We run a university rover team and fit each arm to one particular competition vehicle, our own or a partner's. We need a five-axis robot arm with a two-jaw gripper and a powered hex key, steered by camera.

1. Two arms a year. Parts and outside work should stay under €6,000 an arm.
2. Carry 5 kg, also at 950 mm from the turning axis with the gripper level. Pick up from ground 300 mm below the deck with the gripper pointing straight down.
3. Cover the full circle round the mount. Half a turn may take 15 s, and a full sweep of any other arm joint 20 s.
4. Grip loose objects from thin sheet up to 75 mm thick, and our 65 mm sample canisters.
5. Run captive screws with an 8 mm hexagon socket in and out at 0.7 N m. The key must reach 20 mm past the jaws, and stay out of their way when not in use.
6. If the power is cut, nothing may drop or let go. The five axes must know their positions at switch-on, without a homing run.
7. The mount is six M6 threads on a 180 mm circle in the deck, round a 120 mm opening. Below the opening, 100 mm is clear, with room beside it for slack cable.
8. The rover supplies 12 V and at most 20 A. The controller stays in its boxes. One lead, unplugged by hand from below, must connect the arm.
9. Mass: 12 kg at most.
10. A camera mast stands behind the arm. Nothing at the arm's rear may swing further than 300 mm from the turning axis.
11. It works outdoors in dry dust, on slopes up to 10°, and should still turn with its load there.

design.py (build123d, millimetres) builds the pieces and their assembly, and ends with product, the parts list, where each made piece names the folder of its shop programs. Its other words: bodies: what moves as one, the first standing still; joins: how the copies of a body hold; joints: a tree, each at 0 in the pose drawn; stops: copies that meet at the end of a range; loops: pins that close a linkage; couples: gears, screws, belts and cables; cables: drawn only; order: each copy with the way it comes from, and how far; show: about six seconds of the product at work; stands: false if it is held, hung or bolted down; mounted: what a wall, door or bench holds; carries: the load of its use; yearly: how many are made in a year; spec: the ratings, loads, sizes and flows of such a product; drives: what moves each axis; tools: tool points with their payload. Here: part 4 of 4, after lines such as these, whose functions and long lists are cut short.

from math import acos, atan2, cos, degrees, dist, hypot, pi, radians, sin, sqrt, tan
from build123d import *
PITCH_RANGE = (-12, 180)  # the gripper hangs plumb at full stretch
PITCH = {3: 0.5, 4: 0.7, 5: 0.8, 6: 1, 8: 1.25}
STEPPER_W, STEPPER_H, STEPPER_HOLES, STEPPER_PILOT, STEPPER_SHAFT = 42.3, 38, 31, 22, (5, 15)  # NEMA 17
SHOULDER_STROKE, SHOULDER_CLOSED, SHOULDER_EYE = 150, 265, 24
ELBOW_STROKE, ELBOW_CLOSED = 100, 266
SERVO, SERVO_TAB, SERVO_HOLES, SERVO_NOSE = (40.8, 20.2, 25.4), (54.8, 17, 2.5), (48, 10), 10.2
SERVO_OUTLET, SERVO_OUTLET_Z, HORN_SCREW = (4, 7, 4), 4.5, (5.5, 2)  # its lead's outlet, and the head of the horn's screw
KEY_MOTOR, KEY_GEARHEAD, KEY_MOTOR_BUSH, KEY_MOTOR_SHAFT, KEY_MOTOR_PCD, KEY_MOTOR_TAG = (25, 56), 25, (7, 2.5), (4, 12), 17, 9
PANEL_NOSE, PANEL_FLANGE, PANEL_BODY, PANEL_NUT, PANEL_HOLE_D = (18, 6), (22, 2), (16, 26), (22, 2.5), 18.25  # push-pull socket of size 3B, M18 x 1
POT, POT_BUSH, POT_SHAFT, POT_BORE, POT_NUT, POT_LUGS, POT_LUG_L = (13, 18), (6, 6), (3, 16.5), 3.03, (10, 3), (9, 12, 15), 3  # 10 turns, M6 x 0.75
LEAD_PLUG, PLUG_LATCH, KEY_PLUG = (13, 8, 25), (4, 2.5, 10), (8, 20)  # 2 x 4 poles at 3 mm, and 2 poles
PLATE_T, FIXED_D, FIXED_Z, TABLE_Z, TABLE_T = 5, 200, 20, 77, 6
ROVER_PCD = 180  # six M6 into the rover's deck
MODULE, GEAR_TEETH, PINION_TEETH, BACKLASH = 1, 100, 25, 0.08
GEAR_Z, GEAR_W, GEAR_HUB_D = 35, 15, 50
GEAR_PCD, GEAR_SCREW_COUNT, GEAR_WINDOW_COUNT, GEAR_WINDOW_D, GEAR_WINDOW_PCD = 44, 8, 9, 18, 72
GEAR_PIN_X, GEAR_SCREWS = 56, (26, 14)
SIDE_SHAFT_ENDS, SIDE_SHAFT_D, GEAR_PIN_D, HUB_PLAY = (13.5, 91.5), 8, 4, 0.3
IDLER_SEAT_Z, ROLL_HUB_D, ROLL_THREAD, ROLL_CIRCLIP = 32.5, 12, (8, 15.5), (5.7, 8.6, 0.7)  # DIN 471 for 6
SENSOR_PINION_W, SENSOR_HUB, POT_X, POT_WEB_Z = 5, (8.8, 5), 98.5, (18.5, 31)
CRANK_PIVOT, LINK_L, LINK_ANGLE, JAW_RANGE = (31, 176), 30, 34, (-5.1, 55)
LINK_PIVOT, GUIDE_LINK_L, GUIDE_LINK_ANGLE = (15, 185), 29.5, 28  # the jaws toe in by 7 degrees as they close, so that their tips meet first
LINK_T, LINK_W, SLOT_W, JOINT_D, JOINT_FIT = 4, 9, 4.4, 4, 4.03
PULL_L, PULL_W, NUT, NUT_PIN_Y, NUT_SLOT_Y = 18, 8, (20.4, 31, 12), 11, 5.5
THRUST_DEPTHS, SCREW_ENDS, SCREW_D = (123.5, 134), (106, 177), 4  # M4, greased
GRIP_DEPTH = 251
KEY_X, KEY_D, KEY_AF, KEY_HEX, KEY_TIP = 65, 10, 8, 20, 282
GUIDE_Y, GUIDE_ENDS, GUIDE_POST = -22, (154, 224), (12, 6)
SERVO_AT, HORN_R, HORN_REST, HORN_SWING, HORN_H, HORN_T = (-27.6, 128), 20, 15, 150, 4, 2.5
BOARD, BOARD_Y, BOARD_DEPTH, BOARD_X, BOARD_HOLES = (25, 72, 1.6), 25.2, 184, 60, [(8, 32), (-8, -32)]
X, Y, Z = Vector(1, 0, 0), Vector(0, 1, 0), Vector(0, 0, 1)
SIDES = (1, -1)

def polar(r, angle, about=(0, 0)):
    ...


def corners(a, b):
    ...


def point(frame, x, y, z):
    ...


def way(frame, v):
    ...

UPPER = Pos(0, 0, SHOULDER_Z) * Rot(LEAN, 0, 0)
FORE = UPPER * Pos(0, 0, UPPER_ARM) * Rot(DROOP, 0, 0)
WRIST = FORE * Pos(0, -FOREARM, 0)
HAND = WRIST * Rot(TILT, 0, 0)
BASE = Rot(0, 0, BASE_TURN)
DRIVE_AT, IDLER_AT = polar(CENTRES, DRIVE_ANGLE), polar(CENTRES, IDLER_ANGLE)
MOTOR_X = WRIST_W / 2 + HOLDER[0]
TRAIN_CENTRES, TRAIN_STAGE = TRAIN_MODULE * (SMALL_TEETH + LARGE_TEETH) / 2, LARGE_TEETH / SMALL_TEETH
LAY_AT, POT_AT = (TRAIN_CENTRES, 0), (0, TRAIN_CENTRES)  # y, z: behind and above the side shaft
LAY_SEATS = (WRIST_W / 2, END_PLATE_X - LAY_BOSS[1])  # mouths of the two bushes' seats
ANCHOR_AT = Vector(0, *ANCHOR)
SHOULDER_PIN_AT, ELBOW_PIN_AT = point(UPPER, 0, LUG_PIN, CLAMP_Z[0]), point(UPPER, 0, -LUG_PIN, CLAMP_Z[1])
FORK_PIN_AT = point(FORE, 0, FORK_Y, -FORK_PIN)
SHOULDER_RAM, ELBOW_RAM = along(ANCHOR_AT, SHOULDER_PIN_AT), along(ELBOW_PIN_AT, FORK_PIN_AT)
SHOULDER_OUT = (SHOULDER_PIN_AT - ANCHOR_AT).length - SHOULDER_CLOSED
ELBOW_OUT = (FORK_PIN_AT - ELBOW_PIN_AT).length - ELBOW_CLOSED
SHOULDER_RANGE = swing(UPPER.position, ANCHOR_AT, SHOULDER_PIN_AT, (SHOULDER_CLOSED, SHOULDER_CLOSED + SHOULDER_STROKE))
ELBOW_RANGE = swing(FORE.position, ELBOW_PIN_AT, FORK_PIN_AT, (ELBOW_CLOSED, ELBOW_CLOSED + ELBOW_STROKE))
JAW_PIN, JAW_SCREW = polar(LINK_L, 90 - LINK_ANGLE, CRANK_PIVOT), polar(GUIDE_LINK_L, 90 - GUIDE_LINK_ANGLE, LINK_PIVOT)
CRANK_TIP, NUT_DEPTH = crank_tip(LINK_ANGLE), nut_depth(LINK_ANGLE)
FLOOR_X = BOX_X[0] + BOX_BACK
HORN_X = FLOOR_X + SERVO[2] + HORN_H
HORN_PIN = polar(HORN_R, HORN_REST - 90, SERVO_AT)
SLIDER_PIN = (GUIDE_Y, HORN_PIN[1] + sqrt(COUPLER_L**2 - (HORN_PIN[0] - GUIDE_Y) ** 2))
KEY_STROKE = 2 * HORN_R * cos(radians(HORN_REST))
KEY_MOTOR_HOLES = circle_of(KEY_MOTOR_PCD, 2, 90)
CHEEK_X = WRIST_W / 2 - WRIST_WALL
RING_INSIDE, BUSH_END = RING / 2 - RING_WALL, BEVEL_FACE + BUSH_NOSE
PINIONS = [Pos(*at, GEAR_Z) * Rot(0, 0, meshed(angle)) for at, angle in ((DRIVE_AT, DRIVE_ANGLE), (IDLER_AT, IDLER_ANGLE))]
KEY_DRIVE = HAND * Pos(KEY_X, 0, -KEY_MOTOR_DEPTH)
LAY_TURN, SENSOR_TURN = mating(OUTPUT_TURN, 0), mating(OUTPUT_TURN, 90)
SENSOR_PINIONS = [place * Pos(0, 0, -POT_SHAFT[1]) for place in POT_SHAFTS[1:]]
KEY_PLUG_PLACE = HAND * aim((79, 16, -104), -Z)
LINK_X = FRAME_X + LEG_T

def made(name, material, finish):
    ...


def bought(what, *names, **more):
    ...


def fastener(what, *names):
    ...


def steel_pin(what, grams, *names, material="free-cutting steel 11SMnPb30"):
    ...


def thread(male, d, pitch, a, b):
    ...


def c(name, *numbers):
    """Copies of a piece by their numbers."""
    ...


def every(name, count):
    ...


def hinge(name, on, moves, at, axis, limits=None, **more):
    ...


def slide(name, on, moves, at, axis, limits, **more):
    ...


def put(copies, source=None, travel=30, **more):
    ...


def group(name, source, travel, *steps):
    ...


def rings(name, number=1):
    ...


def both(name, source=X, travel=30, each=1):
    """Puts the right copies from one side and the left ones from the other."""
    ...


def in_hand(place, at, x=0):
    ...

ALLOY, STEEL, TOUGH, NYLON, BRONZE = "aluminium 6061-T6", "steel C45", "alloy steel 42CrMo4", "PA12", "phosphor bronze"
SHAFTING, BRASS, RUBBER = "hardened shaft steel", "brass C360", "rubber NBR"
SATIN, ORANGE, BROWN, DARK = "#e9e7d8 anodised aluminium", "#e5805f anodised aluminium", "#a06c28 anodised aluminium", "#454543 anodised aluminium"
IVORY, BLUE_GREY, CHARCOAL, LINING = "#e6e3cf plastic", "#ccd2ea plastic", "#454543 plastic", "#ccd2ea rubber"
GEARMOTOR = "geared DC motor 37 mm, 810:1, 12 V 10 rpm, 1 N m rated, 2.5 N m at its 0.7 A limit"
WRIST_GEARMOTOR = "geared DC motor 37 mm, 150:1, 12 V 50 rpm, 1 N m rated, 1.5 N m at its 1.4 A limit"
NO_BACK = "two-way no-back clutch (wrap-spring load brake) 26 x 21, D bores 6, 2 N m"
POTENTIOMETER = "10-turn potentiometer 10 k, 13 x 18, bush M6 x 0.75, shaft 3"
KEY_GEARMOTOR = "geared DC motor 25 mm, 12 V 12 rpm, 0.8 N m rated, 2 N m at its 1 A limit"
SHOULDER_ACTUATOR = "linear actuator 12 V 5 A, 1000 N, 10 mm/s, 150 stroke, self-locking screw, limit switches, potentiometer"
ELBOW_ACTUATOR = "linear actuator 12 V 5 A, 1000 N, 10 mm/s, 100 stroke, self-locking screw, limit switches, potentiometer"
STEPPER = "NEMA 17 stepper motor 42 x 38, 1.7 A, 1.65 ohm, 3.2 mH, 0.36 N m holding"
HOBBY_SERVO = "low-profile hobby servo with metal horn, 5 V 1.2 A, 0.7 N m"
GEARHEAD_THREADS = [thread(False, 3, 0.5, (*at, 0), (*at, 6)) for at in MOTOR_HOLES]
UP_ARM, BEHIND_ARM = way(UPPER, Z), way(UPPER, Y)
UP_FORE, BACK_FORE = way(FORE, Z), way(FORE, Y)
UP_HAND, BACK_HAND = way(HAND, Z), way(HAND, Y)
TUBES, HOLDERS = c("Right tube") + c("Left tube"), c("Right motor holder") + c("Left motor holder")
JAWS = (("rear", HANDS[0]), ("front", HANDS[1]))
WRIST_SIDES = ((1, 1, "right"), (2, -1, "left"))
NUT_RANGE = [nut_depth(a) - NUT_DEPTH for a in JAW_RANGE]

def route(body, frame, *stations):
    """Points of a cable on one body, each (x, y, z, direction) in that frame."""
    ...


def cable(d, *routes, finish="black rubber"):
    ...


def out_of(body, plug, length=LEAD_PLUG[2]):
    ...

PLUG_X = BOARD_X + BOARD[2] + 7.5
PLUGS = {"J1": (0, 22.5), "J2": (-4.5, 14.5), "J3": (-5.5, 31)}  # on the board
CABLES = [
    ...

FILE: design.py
    # The servo's three cores turn in the tray's groove, and climb between the servo and the key's motor.
    *[cable(1.2, route("gripper", HAND, (FLOOR_X + SERVO_OUTLET_Z + 1.3 * k, SERVO_AT[0], -SERVO_AT[1] - SERVO_NOSE - SERVO_OUTLET[0], -Z), (FLOOR_X + SERVO_OUTLET_Z + 1.3 * k, -22, -146.2, Y),
                       (FLOOR_X + 6 + 1.3 * k, -15, -140, (0.3, 0, 1)), (FLOOR_X + 10 + 1.3 * k, -15, -128, Z), (FLOOR_X + 10 + 1.3 * k, -15, -107, Z),
                       (FLOOR_X + 10 + 1.3 * k, -8, -101, Y), (FLOOR_X + 10 + 1.3 * k, 9, -101, Y), (FLOOR_X + 11 + 1.3 * k, 17, -110, -Z),
                       (PLUG_X, BOARD_Y + PLUGS["J3"][0] + 2.5 * k, PLUGS["J3"][1] - BOARD_DEPTH, -Z)), finish=f"{colour} plastic")
      for k, colour in ((-1, "brown"), (0, "red"), (1, "orange"))],
    # The key motor's two cores leave the gripper's cable ahead of J1, and stand in a bow that serves the key's stroke.
    cable(2.5, out_of("gripper", KEY_PLUG_PLACE, KEY_PLUG[1]), route("gripper", HAND, (PLUG_X + 4, BOARD_Y, -146, (-0.3, 0.5, -1)))),
    *[cable(1.3, route("key", KEY_DRIVE, (0, s * KEY_MOTOR_TAG, KEY_MOTOR[1] + 2.6, Z)), route("gripper", HAND, (74 + s, 6 + 2 * s, -80, (0.6, 1, 0))), route("gripper", KEY_PLUG_PLACE, (0.7 * s, 0, 2, Z)),
            finish=f"{colour} plastic") for s, colour in zip(SIDES, ("red", "black"))],
]

product = {
    "name": "Five-axis rover arm",
    "yearly": 2,
    "stands": False,
    "mounted": ["Fixed plate-1"],
    "pieces": {
        **made("Fixed plate", ALLOY, SATIN), **made("Base housing", ALLOY, SATIN), **made("Socket cap", ALLOY, SATIN),
        **made("Central gear", TOUGH, "blackened steel"), **made("Pinion", TOUGH, "blackened steel"), **made("Motor extension", TOUGH, "steel"),
        **made("Idler extension", STEEL, "zinc steel"), **made("Pinion carrier", BRONZE, "steel"),
        **made("Idler shaft", STEEL, "copper"), **made("Flanged sleeve", TOUGH, "#e6d48a zinc steel"),
        **made("Turning plate", ALLOY, SATIN), **made("Shoulder bracket", ALLOY, ORANGE), **made("Strut foot", ALLOY, ORANGE),
        **made("Curved plate", ALLOY, "aluminium"), **made("Strut", ALLOY, BROWN), **made("Anchor rod", TOUGH, "copper"),
        **made("Lug pin", TOUGH, "steel"), **made("Fork pin", TOUGH, "steel"),
        **made("Pin spacer", ALLOY, "aluminium"), **made("Shoulder block", ALLOY, DARK), **made("Shoulder shaft", SHAFTING, "copper"),
        **made("Shoulder spacer", ALLOY, "aluminium"), **made("Right tube", ALLOY, SATIN), **made("Left tube", ALLOY, SATIN), **made("Tube cap", ALLOY, SATIN),
        **made("Cross clamp", NYLON, CHARCOAL), **made("Elbow block", ALLOY, SATIN), **made("Elbow shaft", SHAFTING, "copper"),
        **made("Thrust collar", STEEL, "copper"), **made("Elbow hub", ALLOY, SATIN), **made("Forearm tube", ALLOY, SATIN),
        **made("Forearm clamp", ALLOY, DARK), **made("Wrist frame", NYLON, IVORY),
        **made("Right motor holder", NYLON, BLUE_GREY), **made("Left motor holder", NYLON, BLUE_GREY),
        **made("Side gear", NYLON, "#c4bca8 plastic"), **made("Idler gear", NYLON, "#c4bca8 plastic"), **made("Output gear", NYLON, "#c4bca8 plastic"),
        **made("Side shaft", TOUGH, "steel"), **made("Roll shaft", TOUGH, "steel"),
        **made("Centre block", ALLOY, "aluminium"), **made("Centre bush", BRONZE, "steel"), **made("Roll bush", BRONZE, "bronze"),
        **made("Gripper flange", ALLOY, SATIN), **made("Gripper angle", ALLOY, SATIN), **made("Side plate", ALLOY, SATIN),
        **made("Tool side plate", ALLOY, SATIN), **made("Stepper mount", ALLOY, SATIN), **made("Gripper frame", ALLOY, SATIN),
        **made("Thrust block", ALLOY, SATIN), **made("Lead screw", "stainless steel 303", "steel"), **made("Gripper nut", BRASS, "steel"),
        **made("Bell crank", ALLOY, SATIN), **made("Jaw link", "mild steel S235", "zinc steel"), **made("Pull link", "mild steel S235", "zinc steel"),
        **made("Jaw", NYLON, BLUE_GREY), **made("Hollow lining", RUBBER, LINING), **made("Tip lining", RUBBER, LINING),
        **made("Tool box", NYLON, BLUE_GREY), **made("Tool cover", NYLON, IVORY),
        **made("Servo holder", NYLON, IVORY), **made("Key slider", NYLON, IVORY), **made("Key coupler", "mild steel S235", "zinc steel"),
        **made("Hex key", TOUGH, "steel"), **made("Gripper board", "FR4", "green plastic"),
        **made("Output wheel", TOUGH, "steel"), **made("Lay wheel", TOUGH, "steel"), **made("Layshaft", TOUGH, "steel"), **made("Input pinion", TOUGH, "steel"),
        **made("Sensor pinion", BRASS, "brass"), **made("Sensor bracket", NYLON, IVORY), **made("Loom clamp", NYLON, CHARCOAL),
        **bought(GEARMOTOR, "Gearmotor", grams=190, finish="aluminium", threads=GEARHEAD_THREADS), **bought(GEARMOTOR, "Gearmotor shaft", grams=10, finish="steel"),
        **bought(WRIST_GEARMOTOR, "Wrist gearmotor", grams=190, finish="aluminium", threads=GEARHEAD_THREADS), **bought(WRIST_GEARMOTOR, "Wrist gearmotor shaft", grams=6, finish="steel"),
        **bought(NO_BACK, "Clutch case", grams=28, finish="aluminium"), **bought(NO_BACK, "Clutch rotor", grams=20, finish="steel"),
        **bought(POTENTIOMETER, "Potentiometer", grams=8, finish="light grey plastic", threads=[thread(True, POT_BUSH[0], 0.75, (0, 0, 0), (0, 0, -POT_BUSH[1]))]),
        **bought(POTENTIOMETER, "Potentiometer shaft", grams=1.5, finish="steel"),
        **bought("PTFE-lined flanged bush ISO 3547 6 x 8 x 8", "Layshaft bush", grams=1.7, finish="steel"),
        **bought(SHOULDER_ACTUATOR, "Shoulder actuator", grams=950, finish="#c8cde0 paint"),
        **bought(SHOULDER_ACTUATOR, "Shoulder ram", grams=130, finish="aluminium"),
        **bought(ELBOW_ACTUATOR, "Elbow actuator", grams=850, finish="#c8cde0 paint"),
        **bought(ELBOW_ACTUATOR, "Elbow ram", grams=100, finish="aluminium"),
        **bought(STEPPER, "Stepper", grams=225, finish="dark grey paint", threads=[thread(False, 3, 0.5, (*at, 0), (*at, 5)) for at in corners(STEPPER_HOLES / 2, STEPPER_HOLES / 2)]),
        **bought(STEPPER, "Stepper rotor", grams=60, finish="steel"),
        **bought(KEY_GEARMOTOR, "Key motor", grams=98, finish="aluminium", threads=[thread(False, 3, 0.5, (*at, 0), (*at, 5)) for at in KEY_MOTOR_HOLES]),
        **bought(KEY_GEARMOTOR, "Key motor shaft", grams=2, finish="steel"),
        **bought("PTFE-lined plain bush ISO 3547 10 x 12 x 15", "Key bush", grams=4, finish="steel"),
        **bought(HOBBY_SERVO, "Servo", grams=42, finish="black plastic"),
        **bought(HOBBY_SERVO, "Servo horn", grams=5, finish="aluminium", threads=[thread(False, 3, 0.5, (HORN_R, 0, SERVO[2] + HORN_H), (HORN_R, 0, SERVO[2] + HORN_H - HORN_T))]),
        **bought("keyed push-pull panel socket, size 3B, rear mounting, M18 x 1, 30 contacts of 3.5 A", "Base socket", grams=26, finish="steel",
                 threads=[thread(True, PANEL_NOSE[0], 1, (0, 0, 0), (0, 0, -PANEL_NOSE[1]))]),
        **bought("slotted ring nut M18 x 1", "Socket nut", grams=2.5, finish="steel", threads=[thread(False, PANEL_NOSE[0], 1, (0, 0, 0), (0, 0, PANEL_NUT[1]))]),
        **bought("shim rings 30 x 35, picked from a set of 0.1, 0.2 and 0.5", "Spindle shim", grams=1.6, finish="steel", material="spring steel"),
        **bought("ball bearing 6906-2RS 30 x 47 x 9", "Base bearing outer", grams=32, finish="steel"),
        **bought("ball bearing 6906-2RS 30 x 47 x 9", "Base bearing inner", grams=17, finish="steel"),
        **bought("flanged ball bearing F608-2RS 8 x 22 x 7", "Cheek bearing outer", grams=9, finish="steel"),
        **bought("flanged ball bearing F608-2RS 8 x 22 x 7", "Cheek bearing inner", grams=4, finish="steel"),
        **bought("flanged ball bearing F6900-2RS 10 x 22 x 6", "Elbow bearing outer", grams=8, finish="steel"),
        **bought("flanged ball bearing F6900-2RS 10 x 22 x 6", "Elbow bearing inner", grams=3, finish="steel"),
        **bought("BEARING 686", "Idler bearing outer", "Idler bearing inner"), **bought("BEARING 6000", "Shoulder bearing outer", "Shoulder bearing inner"),
        **bought("ball bearing 606-2RS 6 x 17 x 6", "Thrust bearing outer", grams=4, finish="steel"),
        **bought("ball bearing 606-2RS 6 x 17 x 6", "Thrust bearing inner", grams=2, finish="steel"),
        **bought("cable tie 2.5 x 140", "Motor tie", grams=0.3, finish="light grey plastic", material="PA6", flexible=True),
        **bought("cable tie 2.5 x 100", "Box tie", "Wrist tie", "Loom tie", grams=0.2, finish="light grey plastic", material="PA6", flexible=True),
        **bought("keyed in-line plug and socket with latch, 2 x 4 poles at 3 mm, 5 A", "Lead plug", grams=3, finish="black plastic"),
        **bought("keyed in-line plug and socket, 2 poles, 2 A", "Key plug", grams=1.5, finish="black plastic"),
        **bought("circlip DIN 471 30 x 1.5", "Circlip", grams=3, finish="blackened steel", material="spring steel", flexible=True),
        **bought("circlip DIN 471 6 x 0.7", "Roll circlip", grams=0.1, finish="blackened steel", material="spring steel", flexible=True),
        **bought("rubber grommet for an 11 mm hole", "Grommet", grams=0.5, finish="black rubber", material="rubber EPDM"),
        **bought("rubber grommet for a 7 mm hole", "Small grommet", grams=0.3, finish="black rubber", material="rubber EPDM"),
        **bought("ribbed rubber edge sleeve for a 22 mm bore", "Edge sleeve", grams=0.6, finish="grey rubber", material="rubber EPDM"),
        **bought("DIN6799 5", "Rod clip", "Pin clip", "Side clip"), **bought("DIN6799 7", "Roll clip"),
        **bought("low-head shoulder screw 4 x 5, M3", "Link screw", "Jaw screw", grams=1, finish="steel", threads=[thread(True, 3, 0.5, (0, 0, 0), (0, 0, -4))]),
        **bought("low-head shoulder screw 4 x 3, M3", "Coupler screw", grams=1, finish="blackened steel", threads=[thread(True, 3, 0.5, (0, 0, 0), (0, 0, -3))]),
        **fastener("ISO4762 M3x12", "Motor screw"), **fastener("ISO4762 M3x10", "Wrist motor screw", "Stepper screw"), **fastener("ISO4762 M3x8", "Slider screw", "Sensor bracket screw"),
        **fastener("ISO7380 M3x6", "Clutch screw"), **fastener("ISO4035 M6x0.75", "Potentiometer nut"),
        **fastener("ISO4762 M4x10", "Sleeve screw", "Angle screw"), **fastener("ISO4762 M4x25", "Box screw"), **fastener("ISO7380 M4x12", "Holder screw"),
        **fastener("ISO7089 M3", "Motor washer", "Slider washer"), **fastener("ISO7089 M4", "Sleeve washer", "Plate washer", "Box washer"), **fastener("ISO7089 M5", "Bracket washer"),
        **fastener("ISO4762 M4x12", "Flange screw", "Side screw"), **fastener("ISO4762 M4x16", "Plate screw"),
        **fastener("ISO4762 M4x20", "Mount bolt"), **fastener("ISO4762 M4x30", "Frame screw"),
        **fastener("ISO4762 M5x12", "Housing screw"), **fastener("ISO4762 M5x16", "Bracket screw"), **fastener("ISO4762 M5x30", "Lock screw"),
        **bought("cross-recess countersunk screw ISO 7046 M3 x 8", "Cover screw", grams=0.5, finish="zinc steel", threads=[thread(True, 3, 0.5, (0, 0, -1.3), (0, 0, -8))]),
        **fastener("ISO10642 M4x10", "Foot screw", "Strut screw"), **fastener("ISO10642 M3x12", "Gear screw"),
        **bought("ISO4026 M3x3", "Key screw", "Sensor pinion screw"), **bought("ISO4026 M3x4", "Drive screw", "Idler screw"), **bought("ISO4026 M4x3", "Extension screw"),
        **bought("ISO4026 M4x5", "Pinion screw"), **bought("ISO4026 M4x6", "Collar screw", "Loom screw"),
        **fastener("TAPPING 2.9x9.5", "Tray screw", "Servo screw", "Board screw"), **fastener("ISO10511 M4", "Mount nut", "Side nut", "Box nut"), **fastener("ISO7040 M8", "Roll nut"),
        **bought("INSERT M4x8", "Cheek insert", "Gear insert"), **bought("INSERT M3x6", "Jaw insert", "Cover insert"), **bought("INSERT M3x4", "Slider insert", "Clutch insert"),
        **bought("ISO2338 3x8", "Locating pin"), **bought("ISO2338 4x10", "Bracket dowel", "Holder dowel"), **bought("ISO2338 6x70", "Guide rod"),
        **bought("ISO2338 5x10", "Plate dowel"), **bought("ISO2338 3x14", "Wheel pin"), **bought("ISO2338 4x20", "Nut pin", "Crank pin"), **bought("ISO2338 4x35", "Pivot pin"),
        **steel_pin("hardened dowel ISO 8734 4 x 10", 1, "Strut dowel", material="bearing steel 100Cr6"),
        **steel_pin("grooved pin ISO 8740 6 x 40", 9, "Clamp pin", "Fork cross pin", "Socket pin"), **steel_pin("grooved pin ISO 8740 6 x 60", 13, "Socket cross pin"),
        **steel_pin("grooved pin ISO 8740 4 x 28", 2.7, "Gear pin"),
        **steel_pin("pin 4 x 35, knurled at one end", 3.4, "Jaw pin"),
    },
    "bodies": {
        "base": c("Fixed plate"),
        "turntable": [*c("Turning plate"), *c("Flanged sleeve"), *c("Spindle shim"), *c("Circlip"), *every("Sleeve screw", 4), *every("Base bearing inner", 2),
                      *c("Base socket"), *c("Socket nut"), *c("Loom clamp"), *c("Loom tie"), *c("Loom screw"), *every("Plate dowel", 4),
                      *c("Sensor bracket"), *every("Sensor bracket screw", 2), *c("Potentiometer"), *c("Potentiometer nut"),
                      *every("Sleeve washer", 4), *every("Motor washer", 4), *c("Motor tie"), *every("Bracket washer", 4), *every("Plate washer", 4), *every("Strut dowel", 4), *c("Lead plug", 1, 3),
                      *c("Gearmotor"), *every("Motor screw", 4), *c("Pinion carrier"), *every("Bracket dowel", 4), *c("Idler bearing outer"), *every("Shoulder bracket", 2), *every("Bracket screw", 4),
                      *every("Shoulder bearing outer", 2), *every("Curved plate", 2), *every("Plate screw", 4), *every("Strut foot", 2), *every("Foot screw", 4),
                      *every("Strut", 2), *every("Strut screw", 4), *c("Anchor rod"), *every("Rod clip", 2), *every("Pin spacer", 2)],
        "drive pinion": [*c("Pinion"), *c("Motor extension"), *every("Extension screw", 2), *c("Gearmotor shaft")],
        "idler pinion": [*c("Pinion", 2), *c("Idler extension"), *every("Pinion screw", 2), *c("Idler shaft"), *c("Idler bearing inner"), *c("Idler screw"), *c("Potentiometer shaft")],
        "upper arm": [*c("Shoulder block"), *c("Shoulder shaft"), *every("Shoulder spacer", 2), *every("Shoulder bearing inner", 2), *c("Lock screw"), *TUBES, *c("Small grommet"), *c("Grommet"),
                      *every("Tube cap", 2), *every("Cross clamp", 2), *every("Clamp pin", 4), *every("Lug pin", 2), *every("Pin clip", 4), *c("Pin spacer", 3, 4, 5, 6), *every("Elbow block", 2),
                      *every("Locating pin", 2), *c("Elbow shaft"), *every("Thrust collar", 2), *every("Collar screw", 2), *every("Elbow bearing inner", 2)],
        "shoulder case": c("Shoulder actuator"), "shoulder ram": c("Shoulder ram"), "elbow case": c("Elbow actuator") + c("Lead plug", 2), "elbow ram": c("Elbow ram"),
        "forearm": [*c("Elbow hub"), *every("Elbow bearing outer", 2), *c("Forearm tube"), *c("Grommet", 2, 3), *c("Edge sleeve"), *c("Forearm clamp"), *c("Fork cross pin"), *c("Fork pin"), *c("Pin clip", 5, 6), *c("Wrist frame"), *c("Socket cross pin"),
                    *c("Socket pin"), *every("Cheek bearing outer", 2), *every("Cheek insert", 8), *c("Right motor holder"), *c("Left motor holder"), *every("Holder screw", 8),
                    *every("Wrist gearmotor", 2), *every("Wrist motor screw", 6), *c("Motor washer", *range(5, 11)), *c("Motor tie", 2, 3), *c("Locating pin", 3), *c("Wrist tie"), *c("Lead plug", 4, 5),
                    *every("Holder dowel", 4), *every("Layshaft bush", 4), *every("Clutch case", 2), *every("Clutch insert", 4), *every("Clutch screw", 4), *c("Potentiometer", 2, 3), *c("Potentiometer nut", 2, 3)],
        "centre block": [*c("Centre block"), *every("Centre bush", 2), *every("Roll bush", 2)],
        **{body: copies for k, _, name in WRIST_SIDES for body, copies in (
            (f"{name} gear", c("Side gear", k) + c("Gear pin", k)),
            (f"{name} shaft", c("Side shaft", k) + c("Side clip", k) + c("Cheek bearing inner", k) + c("Output wheel", k) + c("Wheel pin", k)),
            (f"{name} layshaft", c("Layshaft", k) + c("Lay wheel", k) + c("Wheel pin", k + 2)),
            (f"{name} motor", c("Input pinion", k) + c("Clutch rotor", k) + c("Wrist gearmotor shaft", k)),
            (f"{name} sensor", c("Sensor pinion", k) + c("Sensor pinion screw", k) + c("Potentiometer shaft", k + 1)))},
        "idler gear": [*c("Idler gear"), *c("Idler bearing outer", 2, 3)],
        "gripper": [*c("Gripper flange"), *c("Roll shaft"), *every("Roll clip", 2), *c("Roll circlip"), *c("Idler bearing inner", 2, 3), *c("Output gear"), *every("Gear insert", 4), *every("Flange screw", 4),
                    *c("Roll nut"), *every("Gripper angle", 2), *every("Angle screw", 4), *c("Tool side plate"), *c("Side plate"), *every("Side screw", 4), *every("Frame screw", 4),
                    *every("Side nut", 4), *every("Box nut", 2), *every("Box washer", 2), *c("Box tie"), *c("Key bush"), *c("Guide rod"), *c("Key plug"),
                    *c("Stepper mount"), *c("Stepper"), *every("Stepper screw", 4), *c("Thrust block"), *c("Thrust bearing outer"), *every("Gripper frame", 2),
                    *every("Mount bolt", 4), *every("Mount nut", 4), *every("Pivot pin", 2), *every("Link screw", 4), *c("Tool box"), *every("Box screw", 2), *c("Servo holder"),
                    *every("Tray screw", 4), *c("Servo"), *every("Servo screw", 4), *c("Gripper board"), *every("Board screw", 2), *every("Cover insert", 2), *c("Tool cover"), *every("Cover screw", 2)],
        "lead screw": [*c("Lead screw"), *c("Stepper rotor"), *c("Drive screw"), *c("Thrust bearing inner")],
        "nut": [*c("Gripper nut"), *every("Nut pin", 2)],
        **{body: copies for k, (name, _) in enumerate(JAWS, 1) for body, copies in (
            (f"{name} pull link", c("Pull link", k)),
            (f"{name} crank", c("Bell crank", k) + c("Crank pin", k)),
            (f"{name} jaw", c("Jaw", k) + c("Hollow lining", k) + c("Tip lining", k) + c("Jaw pin", k) + c("Jaw insert", 2 * k - 1, 2 * k) + c("Jaw screw", 2 * k - 1, 2 * k)),
            (f"{name} link 1", c("Jaw link", 2 * k - 1)),
            (f"{name} link 2", c("Jaw link", 2 * k)))},
        "horn": [*c("Servo horn"), *c("Coupler screw")],
        "coupler": c("Key coupler"),
        "key": [*c("Key slider"), *c("Slider insert"), *c("Key motor"), *every("Slider washer", 2), *every("Slider screw", 2), *c("Coupler screw", 2)],
        "key bit": [*c("Hex key"), *c("Key screw"), *c("Key motor shaft")],
    },

    # Every screw in a metal thread goes in with medium threadlocker.
    # all stand as "press"
    "joins": [
        ["Box tie-1", "Servo holder-1", "tie"], ["Wrist tie-1", "Wrist frame-1", "tie"], ["Loom tie-1", "Loom clamp-1", "tie"],
        *[[tie, motor, "tie"] for tie, motor in zip(every("Motor tie", 3), c("Gearmotor") + every("Wrist gearmotor", 2))],
        *[pair + ["press"] for k, holder in enumerate(HOLDERS, 1) for pair in (
            [f"Layshaft bush-{k}", "Wrist frame-1"], [f"Layshaft bush-{k + 2}", holder], [f"Clutch insert-{2 * k - 1}", holder], [f"Clutch insert-{2 * k}", holder],
            [f"Wheel pin-{k}", f"Output wheel-{k}"], [f"Wheel pin-{k + 2}", f"Lay wheel-{k}"])],
        *[[a, b, "press"] for a, b in (
            ("Pinion carrier-1", "Turning plate-1"), ("Pinion-1", "Motor extension-1"), ("Pinion-2", "Idler extension-1"), ("Base bearing outer-1", "Base housing-1"), ("Base bearing outer-2", "Central gear-1"),
            ("Locating pin-3", "Elbow hub-1"), ("Fork cross pin-1", "Forearm clamp-1"), ("Edge sleeve-1", "Forearm tube-1"), ("Idler bearing outer-1", "Turning plate-1"),
            ("Idler bearing inner-1", "Idler shaft-1"), ("Socket cross pin-1", "Wrist frame-1"), ("Socket pin-1", "Wrist frame-1"),
            ("Thrust bearing outer-1", "Thrust block-1"), ("Thrust bearing inner-1", "Lead screw-1"), ("Key bush-1", "Servo holder-1"), ("Guide rod-1", "Servo holder-1"), ("Slider insert-1", "Key slider-1"))],
        *[[f"{a}-{k}", f"{b}-{k if paired else 1}", "press"] for k in (1, 2) for a, b, paired in (
            ("Locating pin", "Elbow block", True), ("Base bearing inner", "Flanged sleeve", False), ("Shoulder bearing outer", "Shoulder bracket", True), ("Elbow bearing outer", "Elbow hub", False),
            ("Cheek bearing outer", "Wrist frame", False), ("Gear pin", "Side gear", True), ("Centre bush", "Centre block", False), ("Roll bush", "Centre block", False),
            ("Nut pin", "Gripper nut", False), ("Crank pin", "Bell crank", True), ("Pivot pin", "Gripper frame", False), ("Jaw pin", "Jaw", True), ("Cover insert", "Tool box", False))],
        *[[f"Idler bearing {ring}-{k}", host, "press"] for k in (2, 3) for ring, host in (("outer", "Idler gear-1"), ("inner", "Roll shaft-1"))],
        *[[f"{a}-{k}", f"{b}-{(k + 1) // 2}", "press"] for k in range(1, 5) for a, b in (("Clamp pin", "Cross clamp"), ("Jaw insert", "Jaw"), ("Strut dowel", "Strut foot"), ("Plate dowel", "Shoulder bracket"))],
        *[[copy, host, "press"] for copies, host in ((every("Bracket dowel", 4), "Turning plate-1"), (every("Cheek insert", 8) + every("Holder dowel", 4), "Wrist frame-1"), (every("Gear insert", 4), "Output gear-1")) for copy in copies],
        *[[tube, other, "glue"] for k, tube in enumerate(TUBES, 1) for other in ("Shoulder block-1", f"Elbow block-{k}", f"Tube cap-{k}")],
        *[["Forearm tube-1", other, "glue"] for other in ("Elbow hub-1", "Forearm clamp-1", "Wrist frame-1")],
        *[[f"{name} lining-{k}", f"Jaw-{k}", "glue"] for name in ("Hollow", "Tip") for k in (1, 2)],
    ],
    "joints": [
        hinge("base", "base", "turntable", (0, 0, GEAR_Z), Z, (-180, 180)),
        hinge("drive pinion", "turntable", "drive pinion", (*DRIVE_AT, TABLE_Z), Z),
        hinge("idler pinion", "turntable", "idler pinion", (*IDLER_AT, TABLE_Z), Z),
        hinge("shoulder", "turntable", "upper arm", UPPER.position, X, SHOULDER_RANGE),
        hinge("shoulder eye", "turntable", "shoulder case", ANCHOR_AT, X),
        slide("shoulder ram", "shoulder case", "shoulder ram", SHOULDER_PIN_AT, way(SHOULDER_RAM, Z), (-SHOULDER_OUT, SHOULDER_STROKE - SHOULDER_OUT)),
        hinge("elbow", "upper arm", "forearm", FORE.position, -X, ELBOW_RANGE),
        hinge("elbow eye", "upper arm", "elbow case", ELBOW_PIN_AT, X),
        slide("elbow ram", "elbow case", "elbow ram", FORK_PIN_AT, way(ELBOW_RAM, Z), (-ELBOW_OUT, ELBOW_STROKE - ELBOW_OUT)),
        hinge("pitch", "forearm", "centre block", HAND.position, -X, PITCH_RANGE, after={"shoulder ram": 0, "elbow ram": 0}),
        hinge("roll", "centre block", "gripper", HAND.position, UP_HAND, (-180, 180)),
        *[joint for _, s, name in WRIST_SIDES for joint in (
            hinge(f"{name} gear", "centre block", f"{name} gear", HAND.position, X),
            *[hinge(f"{name} {body}", "forearm", f"{name} {body}", point(WRIST, s * x, *at), X) for body, x, at in (
                ("shaft", CHEEK_X, (0, 0)), ("layshaft", LAY_SEATS[0], LAY_AT), ("motor", MOTOR_X, (0, 0)), ("sensor", POT_X, POT_AT))])],
        hinge("idler gear", "gripper", "idler gear", point(HAND, 0, 0, IDLER_SEAT_Z), UP_HAND),
        hinge("lead screw", "gripper", "lead screw", point(HAND, 0, 0, -THRUST_DEPTHS[0]), UP_HAND),
        slide("grip", "gripper", "nut", point(HAND, 0, 0, -NUT_DEPTH), -UP_HAND, NUT_RANGE),
        *[joint for name, place in JAWS for joint in (
            hinge(f"{name} pull link", "nut", f"{name} pull link", in_hand(place, (NUT_PIN_Y, NUT_DEPTH)), X),
            hinge(f"{name} crank", "gripper", f"{name} crank", in_hand(place, CRANK_PIVOT), X),
            hinge(f"{name} jaw", f"{name} crank", f"{name} jaw", in_hand(place, JAW_PIN), X),
            *[hinge(f"{name} link {k}", "gripper", f"{name} link {k}", in_hand(place, LINK_PIVOT, s * (LINK_X + LINK_T / 2)), X) for k, s in enumerate(SIDES, 1)])],
        hinge("key servo", "gripper", "horn", in_hand(HAND, SERVO_AT, HORN_X), -X, (0, HORN_SWING)),
        hinge("coupler", "horn", "coupler", in_hand(HAND, HORN_PIN, HORN_X), X),
        slide("key", "gripper", "key", in_hand(HAND, (GUIDE_Y, SLIDER_PIN[1]), KEY_X), -UP_HAND, (0, KEY_STROKE)),
        hinge("key turn", "key", "key bit", KEY_DRIVE.position, -UP_HAND),
    ],
    "loops": [
        {"between": ["shoulder ram", "upper arm"], "at": SHOULDER_PIN_AT, "axis": X},
        {"between": ["elbow ram", "forearm"], "at": FORK_PIN_AT, "axis": X},
        *[{"between": [f"{name} gear", f"{name} shaft"], "at": point(HAND, s * GEAR_PIN_X, 0, SIDE_SHAFT_D / 2), "axis": UP_HAND} for _, s, name in WRIST_SIDES],  # the gears' cross pins
        *[{"between": [f"{name} pull link", f"{name} crank"], "at": in_hand(place, CRANK_TIP), "axis": X} for name, place in JAWS],
        *[{"between": [f"{name} link {k}", f"{name} jaw"], "at": in_hand(place, JAW_SCREW, s * (LINK_X + LINK_T / 2)), "axis": X} for name, place in JAWS for k, s in enumerate(SIDES, 1)],
        {"between": ["coupler", "key"], "at": in_hand(HAND, SLIDER_PIN, HORN_X), "axis": X},
    ],
    "couples": [
        {"follows": "drive pinion", "drive": "base", "ratio": GEAR_TEETH / PINION_TEETH, "between": ["Pinion-1", "Central gear-1"]},
        {"follows": "idler pinion", "drive": "base", "ratio": GEAR_TEETH / PINION_TEETH, "between": ["Pinion-2", "Central gear-1"]},
        {"follows": "right gear", "drive": "roll", "ratio": 1, "between": ["Side gear-1", "Output gear-1"]},
        {"follows": "left gear", "drive": "roll", "ratio": -1, "between": ["Side gear-2", "Output gear-1"]},
        {"follows": "idler gear", "drive": "right gear", "ratio": -2, "between": ["Idler gear-1", "Side gear-1"]},
        *[{"follows": f"{name} {fast}", "drive": f"{name} {slow}", "ratio": -TRAIN_STAGE, "between": c(small, k) + c(large, k)} for k, _, name in WRIST_SIDES for fast, slow, small, large in (
            ("layshaft", "shaft", "Layshaft", "Output wheel"), ("motor", "layshaft", "Input pinion", "Lay wheel"), ("sensor", "shaft", "Sensor pinion", "Output wheel"))],
        {"follows": "lead screw", "drive": "grip", "ratio": 360 / PITCH[SCREW_D], "between": ["Lead screw-1", "Gripper nut-1"]},
    ],
    "stops": [{"joint": f"{name.lower()} ram", "at": at, "between": [f"{name} ram-1", f"{name} actuator-1"]}
              for name, out, stroke in (("Shoulder", SHOULDER_OUT, SHOULDER_STROKE), ("Elbow", ELBOW_OUT, ELBOW_STROKE)) for at in (-out, stroke - out)],
    "drives": [
        # 4 : 1 at 90 %. With 5 kg at full reach it slews up slopes of 2 degrees for good and of 5 for short spells; empty, 5 and 14.
        {"joint": "base", "by": ["Gearmotor-1", "Gearmotor shaft-1"], "rated": 3.6, "peak": 9, "speed": 15},
        {"joint": "shoulder ram", "by": ["Shoulder actuator-1", "Shoulder ram-1"], "rated": 1000, "peak": 1200, "speed": 10},
        {"joint": "elbow ram", "by": ["Elbow actuator-1", "Elbow ram-1"], "rated": 1000, "peak": 1200, "speed": 10},
        # Each wrist motor drives a side gear through 10.94 : 1, and both share pitch and roll: 2 x 1 N m x 10.94 x 77 % (clutch,
        # two spur stages, mitre gears) = 16.8 N m, against the 14.7 that 5 kg takes when it is held level.
        *[{"joint": joint, "by": c("Wrist gearmotor", k) + c("Wrist gearmotor shaft", k), "rated": 16.8, "peak": 25, "speed": 27, "brake": True, "with": other}
          for k, (joint, other) in enumerate((("pitch", "roll"), ("roll", "pitch")), 1)],
        # At 283 rpm the stepper gives about 0.21 N m: 390 N on the nut at a friction of 0.2, and 500 N at a crawl, freshly greased.
        # After the pins' friction 390 N pinches with 75 to 105 N a jaw; the rubber (friction 0.7) holds 105 N and more.
        {"joint": "grip", "by": ["Stepper-1", "Stepper rotor-1"], "rated": 390, "peak": 500, "speed": 3.3},
        {"joint": "key servo", "by": ["Servo-1", "Servo horn-1"], "rated": 0.25, "peak": 0.7, "speed": 400},
        # It runs screws in and out and works hand-tight captive ones; it does not torque an M10.
        {"joint": "key turn", "by": ["Key motor-1", "Key motor shaft-1"], "rated": 0.8, "peak": 2, "speed": 72},
    ],
    "tools": [{"on": "Gripper frame-1", "at": point(HAND, 0, 0, -GRIP_DEPTH), "payload_kg": 5}],
    "carries": [{"on": every("Jaw", 2), "newtons": 49}],
    "cables": CABLES,
    "order": [
        put(c("Fixed plate")), put(c("Central gear"), Z), put(every("Gear screw", GEAR_SCREW_COUNT), -Z), put(c("Base housing"), -Z), put(every("Housing screw", 2), -Z),
        # The upper bearing is pressed onto the spindle by its inner ring, with the anvil behind the spindle's pilot.
        # The central gear is warmed to 100 C, so that the outer ring sinks into it with no force on the balls.
        *group("turntable", Z, 90,
               put(c("Turning plate")), put(c("Pinion carrier"), Z, 40), put(every("Bracket dowel", 4), Z),
               put(c("Flanged sleeve"), -Z), put(every("Sleeve washer", 4), -Z), put(every("Sleeve screw", 4), -Z), put(rings("Base bearing", 2), -Z, 60),
               put(c("Gearmotor") + c("Gearmotor shaft"), Z, 40), put(every("Motor washer", 4), -Z), put(every("Motor screw", 4), -Z),
               put(rings("Idler bearing"), Z), put(c("Idler shaft"), Z, 50),
               *group("base sensor", Z, 30, put(c("Sensor bracket")), put(c("Potentiometer") + c("Potentiometer shaft"), Z), put(c("Potentiometer nut"), -Z)),
               put(c("Idler screw"), way(PINIONS[1], X), 15), put(every("Sensor bracket screw", 2), Z, 40),
               *[step for k, name in enumerate(("Motor", "Idler"), 1) for step in group(f"pinion {k}", -Z, 40, put(c(f"{name} extension")), put(c("Pinion", k), -Z))],
               *[put(every(name, 2), way(place, X), 10) for name, place in zip(("Extension screw", "Pinion screw"), PINIONS)]),
        # A flat sleeve presses both rings of the lower bearing at once, with spindle and fixed plate both backed.
        put(rings("Base bearing", 1), -Z), put(c("Spindle shim"), -Z), put(c("Circlip"), -Z), put(c("Socket cap"), -Z),
        # The loom is made up on the bench, with its socket, clamp and tie, and is lowered into the spindle.
        put(c("Base socket"), Z, 90), put(c("Socket nut"), -Z), put(c("Loom clamp"), Z, 40), put(c("Loom tie"), in_place="tied"), put(c("Loom screw"), way(BASE, X), 15),
        *[step for k, s in enumerate(SIDES, 1) for step in group(
            f"strut {k}", Z, 40, put(c("Strut foot", k)), put(c("Strut dowel", 2 * k - 1, 2 * k), -s * X), put(c("Strut", k), -s * X), put(c("Strut screw", 2 * k - 1, 2 * k), s * X))],
        *[step for k, s in enumerate(SIDES, 1) for step in group(
            f"bracket {k}", Z, 40, put(c("Shoulder bracket", k)), put(rings("Shoulder bearing", k), -s * X), put(c("Plate dowel", 2 * k - 1, 2 * k), -s * X), put(c("Curved plate", k), -s * X),
            *[put(c(name, 2 * k - 1, 2 * k), s * X) for name in ("Plate washer", "Plate screw")])],
        put(every("Bracket washer", 4), Z), put(every("Bracket screw", 4), Z),
        # The struts' feet are screwed tight last, with the anchor rod through all four plates.
        put(every("Foot screw", 4), Z), put(c("Shoulder actuator") + c("Shoulder ram"), way(SHOULDER_RAM, Y) - way(SHOULDER_RAM, Z) * 0.2, 60), put(c("Pin spacer", 1, 2), -way(SHOULDER_RAM, Z)),
        put(c("Anchor rod"), X, 200), put(every("Rod clip", 2), Z),
        # Both links are bonded and cured on the bench, before any shaft or bearing comes near them. PTFE mandrels lie in the shafts' bores
        # and line the blocks up, and the epoxy goes on in bands that keep 3 clear of them. A long 10.03 reamer then clears each
        # of the upper arm's two bores in one pass. The shafts go in dry, and can be drawn again.
        *group("upper arm", UP_ARM, 70,
               put(c("Cross clamp", 1)), put(TUBES, UP_ARM, 310), put(c("Cross clamp", 2), UP_ARM, 140), put(every("Clamp pin", 4), BEHIND_ARM, 50),
               put(c("Grommet"), BEHIND_ARM, 15), put(c("Small grommet"), -BEHIND_ARM, 15), put(c("Shoulder block"), -UP_ARM, 70),
               put(every("Elbow block", 2), UP_ARM, 60), *both("Locating pin", -X, 15), put(every("Tube cap", 2), UP_ARM)),
        put(every("Shoulder spacer", 2), Z, 50), put(c("Shoulder shaft"), X, 210), put(c("Lock screw"), UP_ARM, 40),
        put(c("Pin spacer", 3, 4), BEHIND_ARM), put(c("Lug pin", 1), X, 75),
        {"group": "forearm", "steps": [
            put(c("Forearm tube")), put(c("Elbow hub"), BACK_FORE, 60), put(c("Locating pin", 3), X, 15), put(c("Edge sleeve"), BACK_FORE),
            put(c("Forearm clamp"), -BACK_FORE, 150), put(c("Fork cross pin"), X, 50), put(c("Wrist frame"), -BACK_FORE, 70),
            put(c("Socket cross pin"), X, 70), put(c("Socket pin"), UP_FORE, 50), put(c("Grommet", 2), X, 15), put(c("Grommet", 3), -X, 15), *both("Cheek insert", each=4),
            put(rings("Elbow bearing", 1), X), put(rings("Elbow bearing", 2), -X), put(rings("Cheek bearing", 1), -X), put(rings("Cheek bearing", 2), X),
            *both("Layshaft bush"), *both("Holder dowel", each=2)]},
        put(["@forearm"], UP_FORE, 80),
        put(every("Thrust collar", 2), UP_ARM, 50), put(c("Elbow shaft"), X, 145), put(every("Collar screw", 2), BEHIND_ARM),
        put(c("Elbow actuator") + c("Elbow ram"), -way(ELBOW_RAM, Y), 50), put(c("Pin spacer", 5, 6), UP_ARM), put(c("Lug pin", 2), X, 75), put(c("Fork pin"), X, 50),
        put(every("Pin clip", 6), -UP_ARM, 15),
        *group("differential", -BACK_FORE, 120,
               put(c("Centre block")), *[put(c("Centre bush", k), path=[-s * X * RING_INSIDE * 0.95, -BACK_HAND * 30]) for k, s in enumerate(SIDES, 1)], *both("Roll bush", UP_HAND),
               *group("flange", -UP_HAND, 90, put(c("Output gear")), put(every("Gear insert", 4), -UP_HAND), put(c("Gripper flange"), -UP_HAND), put(every("Flange screw", 4), -UP_HAND),
                      put(every("Gripper angle", 2), -UP_HAND), put(every("Angle screw", 4), -UP_HAND), put(c("Roll shaft"), UP_HAND, 40), put(c("Roll nut"), -UP_HAND)),
               put(every("Roll clip", 2), -BACK_HAND),
               *group("idler", UP_HAND, 30, put(c("Idler gear")), put(rings("Idler bearing", 2), UP_HAND), put(rings("Idler bearing", 3), UP_HAND)),
               put(c("Roll circlip"), UP_HAND), *both("Side gear", travel=40)),
        *[step for k, s, name in WRIST_SIDES for step in group(
            f"{name} shaft", s * X, 80, put(c("Side shaft", k)), put(c("Output wheel", k), s * X), put(c("Wheel pin", k), UP_HAND))],
        put(every("Gear pin", 2), UP_HAND, 60), put(every("Side clip", 2), -BACK_HAND, 15),
        *[step for k, s, name in WRIST_SIDES for step in (
            *group(f"{name} layshaft", s * X, 30, put(c("Layshaft", k)), put(c("Lay wheel", k), s * X, 40), put(c("Wheel pin", k + 2), way(WRIST, (0, *polar(1, LAY_TURN))))),
            *group(f"{name} motor", s * X, 50,
                   put([HOLDERS[k - 1]]), put(c("Layshaft bush", k + 2), -s * X, 40), put(c("Clutch insert", 2 * k - 1, 2 * k), -s * X, 50),
                   put(c("Wrist gearmotor", k) + c("Wrist gearmotor shaft", k), s * X, 40),
                   put(c("Motor washer", *range(3 * k + 2, 3 * k + 5)), -s * X, 50), put(c("Wrist motor screw", *range(3 * k - 2, 3 * k + 1)), -s * X, 50),
                   put(c("Clutch case", k) + c("Clutch rotor", k), -s * X, 50), put(c("Clutch screw", 2 * k - 1, 2 * k), -s * X, 50), put(c("Input pinion", k), -s * X, 40)))],
        *both("Holder screw", each=4),
        # Each potentiometer goes in at mid-travel, with its joint at the middle of its range.
        *[step for k, s, name in WRIST_SIDES for step in group(
            f"{name} sensor", UP_FORE, 30, put(c("Potentiometer", k + 1) + c("Potentiometer shaft", k + 1)), put(c("Potentiometer nut", k + 1), -s * X),
            put(c("Sensor pinion", k), -s * X), put(c("Sensor pinion screw", k), way(SENSOR_PINIONS[k - 1], X), 10))],
        *group("gripper", -UP_HAND, 40,
               put(c("Stepper mount")), put(c("Stepper") + c("Stepper rotor"), UP_HAND), put(every("Stepper screw", 4), -UP_HAND),
               *group("screw", -UP_HAND, 30, put(c("Thrust block")), put(rings("Thrust bearing"), UP_HAND), put(c("Lead screw"), UP_HAND, 60)),
               put(c("Drive screw"), BACK_HAND, 40),
               *group("linkage", -UP_HAND, 40, put(c("Gripper nut")), put(every("Pull link", 2), -UP_HAND), put(every("Nut pin", 2), X),
                      put(every("Bell crank", 2), -UP_HAND), put(every("Crank pin", 2), X)),
               *both("Gripper frame"), put(every("Mount bolt", 4), UP_HAND), put(every("Mount nut", 4), -UP_HAND, 10), put(every("Pivot pin", 2), X, 45),
               put(c("Tool side plate"), X), put(c("Side plate"), -X), *both("Frame screw", travel=40, each=2),
               *[step for k, (name, place) in enumerate(JAWS, 1) for step in group(
                   f"{name} jaw", -UP_HAND, 40, put(c("Jaw", k)), put(c("Hollow lining", k), way(place, -Y)), put(c("Tip lining", k), way(place, -Y)),
                   *[put(c("Jaw insert", 2 * k - 1 + n), way(place, s * X)) for n, s in enumerate(SIDES)])],
               put(every("Jaw pin", 2), X, 45),
               *[put(c(name, *numbers), s * X) for name in ("Jaw link", "Link screw", "Jaw screw") for numbers, s in (((1, 4), 1), ((2, 3), -1))]),
        # The side nuts go in beside the stepper, from the rear and the front, and are held there for their screws.
        put(c("Side nut", 2, 3), BACK_HAND), put(c("Side nut", 1, 4), -BACK_HAND), *both("Side screw", each=2),
        *group("tool", X, 30,
               put(c("Tool box")), put(every("Cover insert", 2), X),
               *group("tray", X, 45, put(c("Servo holder")), put(c("Key bush"), -UP_HAND), put(c("Servo") + c("Servo horn"), -BACK_HAND, 30), put(every("Servo screw", 4), X),
                      *group("slider", X, 45, put(c("Key slider")), put(c("Slider insert"), X), put(c("Key motor") + c("Key motor shaft"), UP_HAND),
                             put(every("Slider washer", 2), -UP_HAND), put(every("Slider screw", 2), -UP_HAND)),
                      put(c("Guide rod"), -UP_HAND, 80), put(c("Key coupler"), X), put(every("Coupler screw", 2), X)),
               put(every("Tray screw", 4), -X), put(c("Hex key"), -UP_HAND, 80), put(c("Key screw"), X)),
        put(every("Box nut", 2), BACK_HAND), put(every("Box washer", 2), X, 45), put(every("Box screw", 2), X, 60), put(c("Gripper board"), X, 40), put(every("Board screw", 2), X, 40),
        put(c("Lead plug"), Z), put(c("Lead plug", 3), X - Y), put(c("Lead plug", 2, 4) + c("Key plug"), X), put(c("Lead plug", 5), -X),
        put(every("Motor tie", 3) + c("Box tie") + c("Wrist tie"), in_place="tied"), put(c("Tool cover"), X), put(every("Cover screw", 2), X),
    ],
    "show": [
        {"move": {"base": 35, "shoulder ram": 70, "grip": NUT_RANGE[1]}, "seconds": 1.5},
        {"move": {"grip": NUT_RANGE[0]}, "seconds": 0.6},
        {"move": {"shoulder ram": 20, "elbow ram": 55, "pitch": 60, "roll": 0}, "seconds": 1.4},
        {"move": {"base": -40, "pitch": 60, "roll": 180}, "seconds": 1.5},
        {"move": {"key servo": HORN_SWING}, "seconds": 0.5},
        {"move": {"key turn": 360}, "seconds": 0.8},
        {"move": {"base": 0, "shoulder ram": 0, "elbow ram": 0, "pitch": 0, "roll": 0, "grip": 0, "key servo": 0}, "seconds": 1.5},
    ],
    "spec": {
        "grams": 11000,
        "volts": 12,
        "loads": [{"on": "Lug pin-1", "newtons": 820, "way": -way(SHOULDER_RAM, Z)}, {"on": "Fork pin-1", "newtons": 980, "way": way(ELBOW_RAM, Z)}],
        "mates": [["Fixed plate-1", f"PCD {ROVER_PCD}"], ["Stepper mount-1", "NEMA 17"]],
    },
}
